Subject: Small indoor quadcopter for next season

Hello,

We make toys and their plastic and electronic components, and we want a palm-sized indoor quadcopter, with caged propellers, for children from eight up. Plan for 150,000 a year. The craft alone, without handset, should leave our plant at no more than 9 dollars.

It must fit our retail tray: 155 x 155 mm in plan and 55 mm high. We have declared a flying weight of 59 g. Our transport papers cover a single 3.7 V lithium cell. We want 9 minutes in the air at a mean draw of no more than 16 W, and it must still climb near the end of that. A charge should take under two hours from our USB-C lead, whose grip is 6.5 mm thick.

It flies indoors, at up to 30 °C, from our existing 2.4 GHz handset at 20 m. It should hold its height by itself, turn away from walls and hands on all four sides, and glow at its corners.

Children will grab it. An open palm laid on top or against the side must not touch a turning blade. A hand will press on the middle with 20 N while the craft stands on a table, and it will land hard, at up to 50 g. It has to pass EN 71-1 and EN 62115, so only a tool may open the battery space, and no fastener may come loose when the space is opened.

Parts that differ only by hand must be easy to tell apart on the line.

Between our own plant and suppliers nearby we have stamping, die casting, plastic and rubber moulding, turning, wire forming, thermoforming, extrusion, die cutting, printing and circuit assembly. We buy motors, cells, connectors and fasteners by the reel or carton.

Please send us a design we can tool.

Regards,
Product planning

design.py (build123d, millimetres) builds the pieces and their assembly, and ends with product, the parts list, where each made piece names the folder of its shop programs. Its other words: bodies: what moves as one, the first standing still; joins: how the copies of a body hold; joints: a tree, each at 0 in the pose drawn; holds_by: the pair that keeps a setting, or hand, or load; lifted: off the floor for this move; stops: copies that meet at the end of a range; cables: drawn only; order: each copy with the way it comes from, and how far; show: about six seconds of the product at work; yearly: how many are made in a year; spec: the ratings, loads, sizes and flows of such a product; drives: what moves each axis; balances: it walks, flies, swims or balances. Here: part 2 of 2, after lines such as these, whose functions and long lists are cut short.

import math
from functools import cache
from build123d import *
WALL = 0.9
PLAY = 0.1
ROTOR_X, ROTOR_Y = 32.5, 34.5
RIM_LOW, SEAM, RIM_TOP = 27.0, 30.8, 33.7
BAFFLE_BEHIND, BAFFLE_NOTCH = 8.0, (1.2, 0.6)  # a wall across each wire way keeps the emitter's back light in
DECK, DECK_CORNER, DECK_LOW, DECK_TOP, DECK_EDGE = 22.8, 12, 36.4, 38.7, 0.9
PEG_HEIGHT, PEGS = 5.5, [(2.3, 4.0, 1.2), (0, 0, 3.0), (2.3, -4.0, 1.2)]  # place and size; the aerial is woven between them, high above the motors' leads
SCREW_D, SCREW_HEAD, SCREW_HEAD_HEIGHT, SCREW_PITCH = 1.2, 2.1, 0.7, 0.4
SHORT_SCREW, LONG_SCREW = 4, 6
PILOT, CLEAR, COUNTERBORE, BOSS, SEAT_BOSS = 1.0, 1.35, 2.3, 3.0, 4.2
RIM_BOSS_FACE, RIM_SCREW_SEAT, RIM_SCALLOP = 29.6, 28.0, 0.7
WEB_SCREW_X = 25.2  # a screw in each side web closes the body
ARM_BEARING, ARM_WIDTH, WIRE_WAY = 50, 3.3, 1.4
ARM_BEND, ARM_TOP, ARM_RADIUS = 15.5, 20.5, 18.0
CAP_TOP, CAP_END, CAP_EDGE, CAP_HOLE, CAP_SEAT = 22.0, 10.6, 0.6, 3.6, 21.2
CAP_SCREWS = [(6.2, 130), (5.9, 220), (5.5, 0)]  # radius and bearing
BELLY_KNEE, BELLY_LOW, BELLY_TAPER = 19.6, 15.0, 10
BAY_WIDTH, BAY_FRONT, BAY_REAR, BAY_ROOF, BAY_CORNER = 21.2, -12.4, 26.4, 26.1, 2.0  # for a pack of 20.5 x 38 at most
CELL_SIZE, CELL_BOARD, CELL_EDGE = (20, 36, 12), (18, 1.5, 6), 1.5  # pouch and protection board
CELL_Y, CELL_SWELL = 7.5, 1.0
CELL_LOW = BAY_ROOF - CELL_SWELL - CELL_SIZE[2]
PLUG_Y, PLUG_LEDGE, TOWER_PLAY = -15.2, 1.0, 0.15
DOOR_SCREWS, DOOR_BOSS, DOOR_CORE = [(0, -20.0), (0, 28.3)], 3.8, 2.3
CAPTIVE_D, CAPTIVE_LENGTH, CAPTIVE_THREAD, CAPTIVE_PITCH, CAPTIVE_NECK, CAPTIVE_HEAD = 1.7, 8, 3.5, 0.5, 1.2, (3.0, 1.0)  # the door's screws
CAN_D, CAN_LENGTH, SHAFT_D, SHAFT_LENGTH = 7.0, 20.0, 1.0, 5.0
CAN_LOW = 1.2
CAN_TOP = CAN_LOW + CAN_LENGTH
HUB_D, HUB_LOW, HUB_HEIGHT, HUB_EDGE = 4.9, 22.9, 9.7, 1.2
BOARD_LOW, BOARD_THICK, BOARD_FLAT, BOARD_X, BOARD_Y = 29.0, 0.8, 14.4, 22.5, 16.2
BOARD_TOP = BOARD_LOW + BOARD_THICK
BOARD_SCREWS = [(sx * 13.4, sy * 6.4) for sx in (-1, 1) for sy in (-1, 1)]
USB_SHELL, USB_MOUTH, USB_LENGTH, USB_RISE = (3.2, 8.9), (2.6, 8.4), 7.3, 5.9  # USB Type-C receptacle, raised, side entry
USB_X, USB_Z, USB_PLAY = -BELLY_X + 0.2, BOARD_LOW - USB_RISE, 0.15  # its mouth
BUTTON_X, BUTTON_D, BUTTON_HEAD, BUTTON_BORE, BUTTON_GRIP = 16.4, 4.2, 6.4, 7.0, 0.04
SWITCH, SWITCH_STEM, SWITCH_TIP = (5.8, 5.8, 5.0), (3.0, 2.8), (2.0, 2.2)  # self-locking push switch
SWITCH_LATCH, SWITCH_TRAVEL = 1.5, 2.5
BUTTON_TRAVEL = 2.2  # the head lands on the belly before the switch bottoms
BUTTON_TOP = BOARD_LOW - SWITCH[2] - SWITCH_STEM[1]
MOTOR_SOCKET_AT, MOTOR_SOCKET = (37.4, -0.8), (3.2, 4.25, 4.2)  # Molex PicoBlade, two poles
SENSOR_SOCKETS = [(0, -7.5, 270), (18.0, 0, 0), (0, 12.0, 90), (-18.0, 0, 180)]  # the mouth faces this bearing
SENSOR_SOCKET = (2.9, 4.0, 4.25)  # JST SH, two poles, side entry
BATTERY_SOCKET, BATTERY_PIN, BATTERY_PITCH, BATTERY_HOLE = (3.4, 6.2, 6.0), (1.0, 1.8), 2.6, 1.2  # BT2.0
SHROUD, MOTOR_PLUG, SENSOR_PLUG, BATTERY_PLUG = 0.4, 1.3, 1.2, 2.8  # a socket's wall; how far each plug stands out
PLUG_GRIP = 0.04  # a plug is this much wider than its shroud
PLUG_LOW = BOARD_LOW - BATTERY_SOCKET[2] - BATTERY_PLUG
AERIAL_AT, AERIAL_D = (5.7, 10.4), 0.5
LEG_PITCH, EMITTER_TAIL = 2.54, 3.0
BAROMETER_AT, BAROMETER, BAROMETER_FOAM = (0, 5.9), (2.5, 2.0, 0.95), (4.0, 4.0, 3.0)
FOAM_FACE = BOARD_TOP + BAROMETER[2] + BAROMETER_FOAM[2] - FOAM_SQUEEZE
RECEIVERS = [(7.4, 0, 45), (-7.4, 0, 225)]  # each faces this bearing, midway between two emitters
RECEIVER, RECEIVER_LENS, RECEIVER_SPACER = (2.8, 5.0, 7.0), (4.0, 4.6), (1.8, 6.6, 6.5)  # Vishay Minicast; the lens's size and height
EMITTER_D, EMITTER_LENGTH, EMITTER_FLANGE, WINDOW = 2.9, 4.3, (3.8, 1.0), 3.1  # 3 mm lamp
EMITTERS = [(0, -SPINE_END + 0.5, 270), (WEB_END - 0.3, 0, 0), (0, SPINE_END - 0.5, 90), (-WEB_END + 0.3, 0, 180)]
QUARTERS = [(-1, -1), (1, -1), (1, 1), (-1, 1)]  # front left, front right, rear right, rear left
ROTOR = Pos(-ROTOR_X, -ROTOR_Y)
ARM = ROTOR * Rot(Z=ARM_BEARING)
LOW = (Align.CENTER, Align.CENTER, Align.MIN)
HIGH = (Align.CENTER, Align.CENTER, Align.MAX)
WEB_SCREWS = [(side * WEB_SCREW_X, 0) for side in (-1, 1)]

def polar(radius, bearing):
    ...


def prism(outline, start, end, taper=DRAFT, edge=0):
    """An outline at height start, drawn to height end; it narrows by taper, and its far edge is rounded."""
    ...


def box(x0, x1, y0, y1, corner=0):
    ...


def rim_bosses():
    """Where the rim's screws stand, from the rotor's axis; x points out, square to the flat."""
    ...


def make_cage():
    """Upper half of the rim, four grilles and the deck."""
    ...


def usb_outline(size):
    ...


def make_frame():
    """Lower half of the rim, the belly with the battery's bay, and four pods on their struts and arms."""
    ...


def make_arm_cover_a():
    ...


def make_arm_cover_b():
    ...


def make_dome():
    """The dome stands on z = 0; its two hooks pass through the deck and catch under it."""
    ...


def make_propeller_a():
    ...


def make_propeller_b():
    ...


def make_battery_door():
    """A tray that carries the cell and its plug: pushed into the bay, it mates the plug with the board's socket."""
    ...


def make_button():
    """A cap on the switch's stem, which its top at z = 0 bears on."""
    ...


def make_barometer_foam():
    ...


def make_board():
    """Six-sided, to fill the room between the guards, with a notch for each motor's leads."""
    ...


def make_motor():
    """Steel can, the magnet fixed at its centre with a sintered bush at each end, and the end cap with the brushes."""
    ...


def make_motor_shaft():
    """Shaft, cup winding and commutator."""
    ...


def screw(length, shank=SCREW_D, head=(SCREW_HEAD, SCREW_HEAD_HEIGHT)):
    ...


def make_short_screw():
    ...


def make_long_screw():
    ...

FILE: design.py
def make_captive_screw():
    """Its thread forms its way through the door's eye once; after that the neck turns freely in it."""
    with BuildPart() as part:
        add(screw(CAPTIVE_LENGTH, CAPTIVE_NECK, CAPTIVE_HEAD))
        with Locations((0, 0, -CAPTIVE_LENGTH)):
            Cylinder(CAPTIVE_D / 2, CAPTIVE_THREAD, align=LOW)
    return part.part


def make_receiver():
    """It stands on a spacer and looks along x."""
    with BuildPart() as part:
        Box(*RECEIVER_SPACER, align=LOW)
        with Locations((0, 0, RECEIVER_SPACER[2])):
            Box(*RECEIVER, align=LOW)
            with Locations((RECEIVER[0] / 2, 0, RECEIVER_LENS[1])):
                Sphere(RECEIVER_LENS[0] / 2)
    return part.part


def make_emitter():
    """It looks along x; the front of its flange is at x = 0."""
    with BuildPart() as part:
        with BuildSketch(Plane.YZ):
            Circle(EMITTER_D / 2)
        extrude(amount=EMITTER_LENGTH)
        fillet(part.edges().group_by(Axis.X)[-1], EMITTER_D / 2 - 0.2)
        with BuildSketch(Plane.YZ):
            Circle(EMITTER_FLANGE[0] / 2)
        extrude(amount=-EMITTER_FLANGE[1])
        with BuildSketch(Plane.YZ), GridLocations(0, LEG_PITCH, 1, 2):
            Rectangle(0.5, 0.5)
        extrude(amount=-EMITTER_TAIL)
    return part.part


def make_cell():
    """A pouch with its protection board folded onto the front end."""
    width, length, height = CELL_SIZE
    with BuildPart() as part:
        with BuildSketch():
            RectangleRounded(width, length, BAY_CORNER)
        extrude(amount=height)
        fillet(part.edges().group_by(Axis.Z)[0] + part.edges().group_by(Axis.Z)[-1], CELL_EDGE)
        with Locations((0, -length / 2, height / 2 + 1)):
            Box(CELL_BOARD[0], 2 * CELL_BOARD[1], CELL_BOARD[2])
    return part.part


def socket(size, floor):
    """A shrouded header standing on z = 0, with a key way in one wall."""
    with BuildPart() as part:
        Box(*size, align=LOW)
        with Locations((0, 0, floor)):
            Box(size[0] - 2 * SHROUD, size[1] - 2 * SHROUD, size[2], align=LOW, mode=Mode.SUBTRACT)
        with Locations((size[0] / 2, 0, floor)):
            Box(4 * SHROUD, 1.0, size[2], align=LOW, mode=Mode.SUBTRACT)
    return part.part


def plug(size, floor, proud):
    with BuildPart() as part:
        with Locations((0, 0, floor)):
            Box(size[0] - 2 * SHROUD, size[1] - 2 * SHROUD + PLUG_GRIP, size[2] - floor, align=LOW)
        with Locations((size[0] / 2 - SHROUD, 0, floor + 0.5)):
            Box(2 * SHROUD, 0.9, size[2] - floor - 0.5, align=LOW)
        with Locations((0, 0, size[2])):
            Box(size[0], size[1], proud, align=LOW)
    return part.part


def make_motor_socket():
    return socket(MOTOR_SOCKET, 1.2)


def make_motor_plug():
    return plug(MOTOR_SOCKET, 1.2, MOTOR_PLUG)


def make_sensor_socket():
    return socket(SENSOR_SOCKET, 1.2)


def make_sensor_plug():
    return plug(SENSOR_SOCKET, 1.2, SENSOR_PLUG)


def make_battery_socket():
    """Its two pins pass through the board."""
    with BuildPart() as part:
        add(socket(BATTERY_SOCKET, 1.5))
        with GridLocations(0, BATTERY_PITCH, 1, 2):
            Cylinder(BATTERY_PIN[0] / 2, BATTERY_PIN[1], align=HIGH)
    return part.part


def make_battery_plug():
    return plug(BATTERY_SOCKET, 1.5, BATTERY_PLUG)


def make_usb_socket():
    """Raised USB Type-C receptacle, hanging from z = 0: mouth 8.4 x 2.6 at x = 0, tongue 6.7 x 0.7."""
    with BuildPart() as part:
        with BuildSketch(Plane.YZ), Locations((0, -USB_RISE)):
            add(usb_outline(USB_SHELL))
        extrude(amount=USB_LENGTH)
        add(prism(box(0.4, USB_LENGTH, -USB_SHELL[1] / 2, USB_SHELL[1] / 2), 0, -USB_RISE, 0))
        with BuildSketch(Plane.YZ), Locations((0, -USB_RISE)):
            add(usb_outline(USB_MOUTH))
        extrude(amount=6.2, mode=Mode.SUBTRACT)
        add(prism(box(1.7, USB_LENGTH, -3.35, 3.35), -USB_RISE - 0.35, -USB_RISE + 0.35, 0))
    return part.part


def make_barometer():
    """A metal lid with its port."""
    with BuildPart() as part:
        Box(*BAROMETER, align=LOW)
        with Locations((0.6, 0.4, BAROMETER[2])):
            Hole(0.15, 0.3)
    return part.part


def make_switch():
    with BuildPart() as part:
        Box(*SWITCH, align=LOW)
        with Locations((0, 0, SWITCH[2] - 1.5 - SWITCH_TRAVEL)):
            Box(SWITCH_STEM[0] + PLAY, SWITCH_STEM[0] + PLAY, SWITCH[2], align=LOW, mode=Mode.SUBTRACT)
    return part.part


def make_switch_stem():
    with BuildPart() as part:
        with Locations((0, 0, SWITCH[2] + SWITCH_STEM[1])):
            Box(SWITCH_STEM[0], SWITCH_STEM[0], SWITCH_STEM[1] + 1.5, align=HIGH)
            Box(SWITCH_TIP[0], SWITCH_TIP[0], SWITCH_TIP[1], align=LOW)
    return part.part


# ---------------------------------------------------------------- places

def in_quarter(quarter, x, y, z):
    """A point of the front left arm, carried into one of the four quarters."""
    point = (ARM * Pos(x, y, z)).position
    return Vector(-quarter[0] * point.X, -quarter[1] * point.Y, z)


def arm_place(quarter, x=0, y=0, z=0):
    bearing = math.degrees(math.atan2(-quarter[1] * math.sin(math.radians(ARM_BEARING)), -quarter[0] * math.cos(math.radians(ARM_BEARING))))
    return Pos(in_quarter(quarter, x, y, z)) * Rot(Z=bearing)


def sensor_place(x, y, bearing):
    """A side-entry socket lies on the board with its mouth toward the emitter."""
    return Pos(x, y, BOARD_TOP + SENSOR_SOCKET[0] / 2) * Rot(Z=bearing) * Pos(-SENSOR_SOCKET[2] / 2, 0, 0) * Rot(Y=90)


UNDER = Rot(X=180)
HAND_A, HAND_B = QUARTERS[0::2], QUARTERS[1::2]
RIM_SCREWS = [(-sx * p.X, -sy * p.Y) for sx, sy in QUARTERS for p in [(ROTOR * place).position for place in rim_bosses()]] + WEB_SCREWS
BATTERY_PLACE = Pos(0, PLUG_Y, BOARD_LOW) * Rot(Z=90) * UNDER

if __name__ == "__main__":
    cover_a, cover_b, propeller_a, propeller_b = make_arm_cover_a(), make_arm_cover_b(), make_propeller_a(), make_propeller_b()
    motor, shaft, emitter, receiver = make_motor(), make_motor_shaft(), make_emitter(), make_receiver()
    short_screw, long_screw, captive_screw = make_short_screw(), make_long_screw(), make_captive_screw()
    motor_socket, motor_plug, sensor_socket, sensor_plug = make_motor_socket(), make_motor_plug(), make_sensor_socket(), make_sensor_plug()
    assembly = Compound(children=[
        make_frame(),  # Frame-1
        make_cage(),  # Cage-1
        Pos(Z=DECK_TOP) * make_dome(),  # Dome-1
        *[arm_place(q) * cover_a for q in HAND_A],  # Arm cover A
        *[arm_place(q) * cover_b for q in HAND_B],  # Arm cover B
        *[arm_place(q, z=HUB_LOW) * Rot(Z=turn) * propeller_a for q, turn in zip(HAND_A, (20, 80))],  # Propeller A
        *[arm_place(q, z=HUB_LOW) * Rot(Z=turn) * propeller_b for q, turn in zip(HAND_B, (-20, 40))],  # Propeller B
        *[arm_place(q, z=CAN_TOP) * motor for q in QUARTERS],  # Motor
        *[arm_place(q, z=CAN_TOP) * shaft for q in QUARTERS],  # Motor shaft
        *[arm_place(q, *polar(*at), CAP_SEAT) * long_screw for q in QUARTERS for at in CAP_SCREWS],  # Long screw
        *[Pos(x, y, RIM_SCREW_SEAT) * UNDER * short_screw for x, y in RIM_SCREWS],  # Short screw
        *[Pos(x, y, BOARD_TOP) * short_screw for x, y in BOARD_SCREWS],  # Short screw
        *[Pos(x, y, BELLY_LOW - WALL) * UNDER * captive_screw for x, y in DOOR_SCREWS],  # Captive screw
        *[Pos(x, y, SEAM) * Rot(Z=bearing) * emitter for x, y, bearing in EMITTERS],  # Emitter
        *[Pos(x, y, BOARD_TOP) * Rot(Z=bearing) * receiver for x, y, bearing in RECEIVERS],  # Receiver
        Pos(Z=BOARD_LOW) * make_board(),  # Board-1
        *[arm_place(q, *MOTOR_SOCKET_AT, BOARD_TOP) * motor_socket for q in QUARTERS],  # Motor socket
        *[arm_place(q, *MOTOR_SOCKET_AT, BOARD_TOP) * motor_plug for q in QUARTERS],  # Motor plug
        *[sensor_place(*at) * sensor_socket for at in SENSOR_SOCKETS],  # Sensor socket
        *[sensor_place(*at) * sensor_plug for at in SENSOR_SOCKETS],  # Sensor plug
        BATTERY_PLACE * make_battery_socket(),  # Battery socket-1
        BATTERY_PLACE * make_battery_plug(),  # Battery plug-1
        Pos(USB_X, 0, BOARD_LOW) * make_usb_socket(),  # USB socket-1
        Pos(BUTTON_X, 0, BOARD_LOW) * UNDER * make_switch(),  # Switch-1
        Pos(BUTTON_X, 0, BOARD_LOW) * UNDER * make_switch_stem(),  # Switch stem-1
        Pos(BUTTON_X, 0, BUTTON_TOP) * make_button(),  # Button-1
        Pos(*BAROMETER_AT, BOARD_TOP) * make_barometer(),  # Barometer-1
        Pos(*BAROMETER_AT, FOAM_FACE - BAROMETER_FOAM[2]) * make_barometer_foam(),  # Barometer foam-1
        Pos(0, CELL_Y, CELL_LOW) * make_cell(),  # Cell-1
        Pos(Z=BELLY_LOW) * make_battery_door(),  # Battery door-1
    ])


# ---------------------------------------------------------------- wiring

def lead(diameter, colour, points, first, last):
    """A wire on the frame through points, leaving along first and arriving along last."""
    points = [Vector(p) for p in points]
    ways = [Vector(first), *[(b - p).normalized() + (p - a).normalized() for a, p, b in zip(points, points[1:], points[2:])], Vector(last)]
    return {"d": diameter, "finish": f"{colour} plastic", "through": [["frame", [round(v, 2) for v in p], [round(v, 3) for v in way.normalized()]] for p, way in zip(points, ways)]}


def motor_lead(quarter, side, colour):
    """AWG 26: out of the end cap's side, up the pod, one above the other along the arm, through the board's notch and down into the plug."""
    y, skew, radius = side * 0.45, side * 0.33, ARM_RADIUS + 1.95 - side * 0.45
    plug_x, plug_y, plug_top = MOTOR_SOCKET_AT[0], MOTOR_SOCKET_AT[1] + side * 0.62, BOARD_TOP + MOTOR_SOCKET[2] + MOTOR_PLUG
    at_can = [(*polar(out, -38 + side * 7), z) for out, z in ((CAN_D / 2, CAN_LOW + 0.7), (5.4, CAN_LOW + 1.4), (6.2, 5.0))]
    in_pod = [(6.2 + y, -3.2 + y, 8.5), (7.7, y - 1.9, 12.5), (7.6, y - 0.3, 15.4), (8.5 - skew, 0, 17.6 + skew), (10.8, 0, ARM_TOP + ARM_RADIUS - radius)]
    in_arm = [(ARM_BEND + run, 0, ARM_TOP + ARM_RADIUS + rise) for run, rise in (polar(radius, bearing) for bearing in (-90, -70, -50, -36))]
    loop = [(32.4 - skew, 0.8 * y, 28.4 + skew / 2), (32.9, y, 30.2), (33.0, y, plug_top - 1), (33.6, (2 * y + plug_y) / 3, plug_top + 1.2), (35.3, (y + 2 * plug_y) / 3, plug_top + 2.0), (36.9, plug_y, plug_top + 1.3), (plug_x, plug_y, plug_top)]
    return lead(0.8, colour, [in_quarter(quarter, *p) for p in at_can + in_pod + in_arm + loop], in_quarter(quarter, *at_can[0][:2], 0) - in_quarter(quarter, 0, 0, 0), (0, 0, -1))


def emitter_lead(at, emitter_at, side, colour):
    """From the plug along the hollow web, past its screw's boss or over the battery's pins, and through the baffle to one leg of the emitter."""
    way, across = Vector(polar(1, at[2])), Vector(polar(side, at[2] + 90))
    start = (sensor_place(*at) * Pos(0, side * 0.5, SENSOR_SOCKET[2] + SENSOR_PLUG)).position
    emitter = Vector(*emitter_at[:2], SEAM)
    past = way * WEB_SCREW_X + across * (BOSS / 2 + 0.4) + (0, 0, start.Z) if emitter.X else start + way * 4.5 + (0, 0, 0.7)
    notch = [emitter - way * (BAFFLE_BEHIND + run) + across * 0.28 - (0, 0, BAFFLE_NOTCH[1] / 2) for run in (0.8, -0.8)]
    return lead(0.5, colour, [start, past, *notch, emitter - way * EMITTER_TAIL + (0, 0, side * LEG_PITCH / 2)], way, way)


def battery_lead(side, colour):
    """A quarter turn from the protection board's lower edge, under the partition and up into the plug; it travels with the door."""
    x, radius = side * BATTERY_PITCH / 2, 3.7
    bend = [(x, PLUG_Y + radius + run, PLUG_LOW + rise) for run, rise in (polar(radius, bearing) for bearing in (270, 225, 180))]
    return lead(1.2, colour, bend, (0, -1, 0), (0, 0, 1))


def aerial():
    """A quarter wave for 2.4 GHz. It stands straight through the deck's window as the cage goes on, and is woven between the pegs before the dome."""
    x, y = AERIAL_AT
    woven = [(px + side * (size + AERIAL_D) / 2, py, DECK_TOP + PEG_HEIGHT - 1.5) for (px, py, size), side in zip(PEGS, (-1, 1, -1))]
    end = Vector(woven[-1]) - (0, 5, 0)
    return lead(AERIAL_D, "white", [(x, y, BOARD_TOP), (x, y, DECK_TOP - 0.5), (x - 1.6, y - 2, DECK_TOP + 3), *woven, end], (0, 0, 1), (0, -1, 0))


def copies(name, first, last):
    return [f"{name}-{k}" for k in range(first, last + 1)]


def thread(length):
    return [{"male": True, "d": SCREW_D, "pitch": -SCREW_PITCH, "from": [0, 0, 0], "to": [0, 0, -length]}]


UP, DOWN = [0, 0, 1], [0, 0, -1]
GREY, WHITE, TURQUOISE = "#57534f plastic", "#e6e6ea plastic", "#5fe9cf plastic"
ROTORS = ["front left rotor", "front right rotor", "rear right rotor", "rear left rotor"]
PROPELLERS = ["Propeller A-1", "Propeller B-1", "Propeller A-2", "Propeller B-2"]
COVERS = ["Arm cover A-1", "Arm cover B-1", "Arm cover A-2", "Arm cover B-2"]
TURNS = [-1, 1, -1, 1]  # neighbours turn opposite ways
MOTOR = "coreless brushed motor 720, 3.7 V, 1.5 A continuous, 50000 rpm without load, shaft 1 mm"
PUSH = "self-locking push switch 5.8 x 5.8, two poles, 3 N, 30 V 0.1 A"

product = {
    "name": "Mini caged quadcopter",
    "yearly": 150000,
    "pieces": {
        "Frame": {"folder": "frame", "material": "ABS", "finish": GREY},
        "Cage": {"folder": "cage", "material": "ABS", "finish": GREY},
        "Dome": {"folder": "dome", "material": "PC", "finish": TURQUOISE},  # dyed, without pigment: clear at 940 nm for the receivers behind it
        "Arm cover A": {"folder": "arm_cover_a", "material": "ABS", "finish": WHITE},
        "Arm cover B": {"folder": "arm_cover_b", "material": "ABS", "finish": WHITE},
        "Propeller A": {"folder": "propeller_a", "material": "PP", "finish": TURQUOISE},
        "Propeller B": {"folder": "propeller_b", "material": "PP", "finish": TURQUOISE},
        "Battery door": {"folder": "battery_door", "material": "ABS", "finish": GREY},
        "Button": {"folder": "button", "material": "ABS", "finish": TURQUOISE},
        "Barometer foam": {"folder": "barometer_foam", "material": "foam", "finish": "black rubber"},
        "Board": {"folder": "board", "material": "FR4", "finish": "green plastic"},
        "Motor": {"bought": MOTOR, "material": "steel", "finish": "nickel", "grams": 2.6},
        "Motor shaft": {"bought": MOTOR, "material": "steel", "finish": "steel", "grams": 0.6},
        "Short screw": {"bought": "thread-forming pan head screw 1.2 x 4", "material": "steel", "finish": "nickel", "grams": 0.05, "threads": thread(SHORT_SCREW)},
        "Long screw": {"bought": "thread-forming pan head screw 1.2 x 6", "material": "steel", "finish": "nickel", "grams": 0.06, "threads": thread(LONG_SCREW)},
        "Captive screw": {"bought": "captive thread-forming pan head screw 1.7 x 8, necked to 1.2", "material": "steel", "finish": "nickel", "grams": 0.14,
                          "threads": [{"male": True, "d": CAPTIVE_D, "pitch": -CAPTIVE_PITCH, "from": [0, 0, CAPTIVE_THREAD - CAPTIVE_LENGTH], "to": [0, 0, -CAPTIVE_LENGTH]}]},
        "Receiver": {"bought": "infrared receiver TSOP38238, 38 kHz, 3 V, on a 6.5 mm spacer", "material": "epoxy", "finish": "black plastic", "grams": 0.3},
        "Emitter": {"bought": "infrared LED 3 mm, 940 nm, 1.3 V 50 mA", "material": "epoxy", "finish": "black plastic", "grams": 0.1},
        "Cell": {"bought": "lithium polymer battery 122036, 3.7 V 700 mAh 15C, 12 x 20.5 x 38 at most, with a protection board whose thermistor stops the charge above 45 C", "finish": "aluminium", "grams": 17},
        "Motor socket": {"bought": "Molex PicoBlade header 53047, 2 poles, 2.5 A", "material": "PA6", "finish": "white plastic", "grams": 0.06},
        "Motor plug": {"bought": "Molex PicoBlade plug 51021, 2 poles, 2.5 A", "material": "PA6", "finish": "white plastic", "grams": 0.05},
        "Sensor socket": {"bought": "JST SH side-entry header, 2 poles, 1 A", "material": "PA6", "finish": "white plastic", "grams": 0.05},
        "Sensor plug": {"bought": "JST SH plug, 2 poles, 1 A", "material": "PA6", "finish": "white plastic", "grams": 0.03},
        "Battery socket": {"bought": "BT2.0 header, 2 poles, 9 A, 15 A at peak", "material": "PA6", "finish": "white plastic", "grams": 0.25},
        "Battery plug": {"bought": "BT2.0 plug, 2 poles, 9 A, 15 A at peak", "material": "PA6", "finish": "white plastic", "grams": 0.25},
        "USB socket": {"bought": "USB-C receptacle, side entry, raised 5.9, 6 pins, 5 V 3 A", "material": "steel", "finish": "nickel", "grams": 0.8},
        "Barometer": {"bought": "barometric pressure sensor BMP280, 3 V", "material": "steel", "finish": "nickel", "grams": 0.01},
        "Switch": {"bought": PUSH, "material": "PA6", "finish": "black plastic", "grams": 0.25},
        "Switch stem": {"bought": PUSH, "material": "PA6", "finish": "white plastic", "grams": 0.05},
    },
    "bodies": {"frame": [], **{name: [PROPELLERS[k], f"Motor shaft-{k + 1}"] for k, name in enumerate(ROTORS)}, "button": ["Button-1", "Switch stem-1"]},
    "joins": [
        ["Dome-1", "Cage-1", "snap"],
        *[[PROPELLERS[k], f"Motor shaft-{k + 1}", "press"] for k in range(4)],
        *[[f"Motor-{k + 1}", COVERS[k], "press"] for k in range(4)],  # the ribs centre the can, push it onto its seat and hold it against turning
        ["Button-1", "Switch stem-1", "press"],
        *[[name, "Board-1", "solder"] for name in [*copies("Motor socket", 1, 4), *copies("Sensor socket", 1, 4), *copies("Receiver", 1, 2), "Battery socket-1", "USB socket-1", "Switch-1", "Barometer-1"]],
        *[[f"{kind} plug-{k}", f"{kind} socket-{k}", "press"] for kind, count in (("Motor", 4), ("Sensor", 4), ("Battery", 1)) for k in range(1, count + 1)],  # held by their contact springs and friction locks
        *[[name, "Frame-1", "glue"] for name in copies("Emitter", 1, 4)],
        ["Barometer foam-1", "Cage-1", "glue"],  # the adhesive faces up; the dry, open-cell face is pressed over the barometer's port
        ["Cell-1", "Battery door-1", "glue"],  # double-sided tape
        ["Battery plug-1", "Battery door-1", "glue"],
    ],
    "joints": [
        *[{"name": name, "type": "hinge", "on": "frame", "moves": name, "at": [sx * ROTOR_X, sy * ROTOR_Y, CAN_TOP], "axis": UP} for name, (sx, sy) in zip(ROTORS, QUARTERS)],
        {"name": "power button", "type": "slide", "on": "frame", "moves": "button", "at": [BUTTON_X, 0, BUTTON_TOP], "axis": UP, "range": [0, BUTTON_TRAVEL], "holds_by": "hand", "lifted": True},
    ],
    "stops": [{"joint": "power button", "at": BUTTON_TRAVEL, "between": ["Button-1", "Frame-1"]}],
    # 0.71 mN m an ampere and 0.52 ohm. Hover, with a tenth of the thrust lost to grille and struts: 23,600 rpm, 0.89 mN m, 1.3 A, 0.9 W in the winding.
    # Full throttle lifts 1.8 times the weight on a full cell (31,300 rpm, 2.3 A), and 1.4 times at 3.7 V with warm motors.
    "drives": [{"joint": name, "by": [f"Motor-{k + 1}", f"Motor shaft-{k + 1}"], "rated": 0.001, "peak": 0.0015, "speed": 189000, "brake": False} for k, name in enumerate(ROTORS)],
    "balances": True,
    # VBAT: the cell, 3.7 V, 4.0 A in hover and 9.2 A at peak, through its protection board, the battery leads and J1.
    # VBUS: USB-C socket J2, 5 V 0.5 A, to charger U6, which feeds VBAT and lights lamp D13 while it charges. The controller senses VBUS and locks the motors out.
    # VSW: VBAT behind power switch SW1, 60 mA, for regulator U5 and the cell's divider. Opened, SW1 takes all drive from the gates and leaves the cell a load of about 3 uA.
    # +3V0: regulator U5, 3.0 V 60 mA, for controller U1, inertial sensor U2, barometer U3, radio U4 and infrared receivers U7 and U8.
    # Motors 1 to 4: low-side transistors Q1 to Q4 with diodes D1 to D4, sockets J3 to J6, a pair of leads through each arm, 2.3 A at peak.
    # Shunts R22 to R25 report each motor's current: the controller ramps the start, holds it under 2.5 A and cuts all four after 0.1 s of stall.
    # Emitters D9 to D12: controller pins through R18 to R21, a socket each and a pair of leads through each web, 16 mA in pulses.
    # The aerial is soldered into J7. Lamps D5 to D8 and D13 stand behind the arms' plates.
    "cables": [
        *[motor_lead(q, side, colour) for k, q in enumerate(QUARTERS) for side, colour in zip((1, -1), (("blue", "red"), ("white", "black"))[k % 2])],
        *[emitter_lead(at, to, side, colour) for at, to in zip(SENSOR_SOCKETS, EMITTERS) for side, colour in ((1, "red"), (-1, "black"))],
        battery_lead(1, "red"), battery_lead(-1, "black"), aerial(),
    ],
    "order": [
        {"put": ["Frame-1"]},
        *[{"put": [f"Motor-{k}", f"Motor shaft-{k}"], "from": UP, "travel": 30} for k in range(1, 5)],
        {"group": "main board", "steps": [
            {"put": ["Board-1"]},
            {"put": [*copies("Motor socket", 1, 4), *copies("Sensor socket", 1, 4), *copies("Receiver", 1, 2), "Barometer-1"], "from": UP, "travel": 10},
            {"put": ["Battery socket-1", "USB socket-1"], "from": DOWN, "travel": 10},
            {"put": ["Switch-1", "Switch stem-1"], "from": DOWN, "travel": 10},
        ]},
        {"put": ["@main board"], "from": UP, "travel": 25},
        {"put": copies("Short screw", 19, 22), "from": UP, "travel": 12},
        {"put": ["Button-1"], "from": DOWN, "travel": 20},
        {"put": COVERS, "from": UP, "travel": 20},
        {"put": copies("Long screw", 1, 12), "from": UP, "travel": 20},
        {"put": copies("Motor plug", 1, 4), "from": UP, "travel": 10},
        *[{"put": [f"Sensor plug-{k + 1}"], "path": [[*polar(4.0, at[2]), 0], [0, 0, 10]]} for k, at in enumerate(SENSOR_SOCKETS)],
        {"put": copies("Emitter", 1, 4), "from": UP, "travel": 10},
        {"put": PROPELLERS, "from": UP, "travel": 15},
        {"group": "top", "steps": [{"put": ["Cage-1"]}, {"put": ["Barometer foam-1"], "from": DOWN, "travel": 12}]},
        {"put": ["@top"], "from": UP, "travel": 35},
        {"put": copies("Short screw", 1, 18), "from": DOWN, "travel": 30},
        {"put": ["Dome-1"], "from": UP, "travel": 15},
        {"group": "battery pack", "steps": [{"put": ["Battery door-1"]}, {"put": ["Cell-1", "Battery plug-1"], "from": UP, "travel": 15}]},
        {"put": ["@battery pack"], "from": DOWN, "travel": 30},
        {"put": copies("Captive screw", 1, 2), "from": DOWN, "travel": 20},  # each forms its thread through the door's eye, then in the frame
    ],
    "show": [
        {"move": {"power button": BUTTON_TRAVEL}, "seconds": 0.3},
        {"move": {"power button": SWITCH_LATCH}, "light": True, "seconds": 0.3},
        {"move": {name: 360 * turn for name, turn in zip(ROTORS, TURNS)}, "seconds": 1.4, "steady": True},
        {"move": {name: 3240 * turn for name, turn in zip(ROTORS, TURNS)}, "seconds": 4, "steady": True},
    ],
    "spec": {"size": [130, 140, 45], "grams": 59, "volts": 3.7, "watts": 16, "run_hours": 0.15,
             # a hand on the dome, and the cell on its door in a landing at 50 g
             "loads": [{"on": "Dome-1", "newtons": 20, "way": DOWN}, {"on": "Battery door-1", "newtons": 10, "way": DOWN, "at": [0, CELL_Y, CELL_LOW]}]},
}
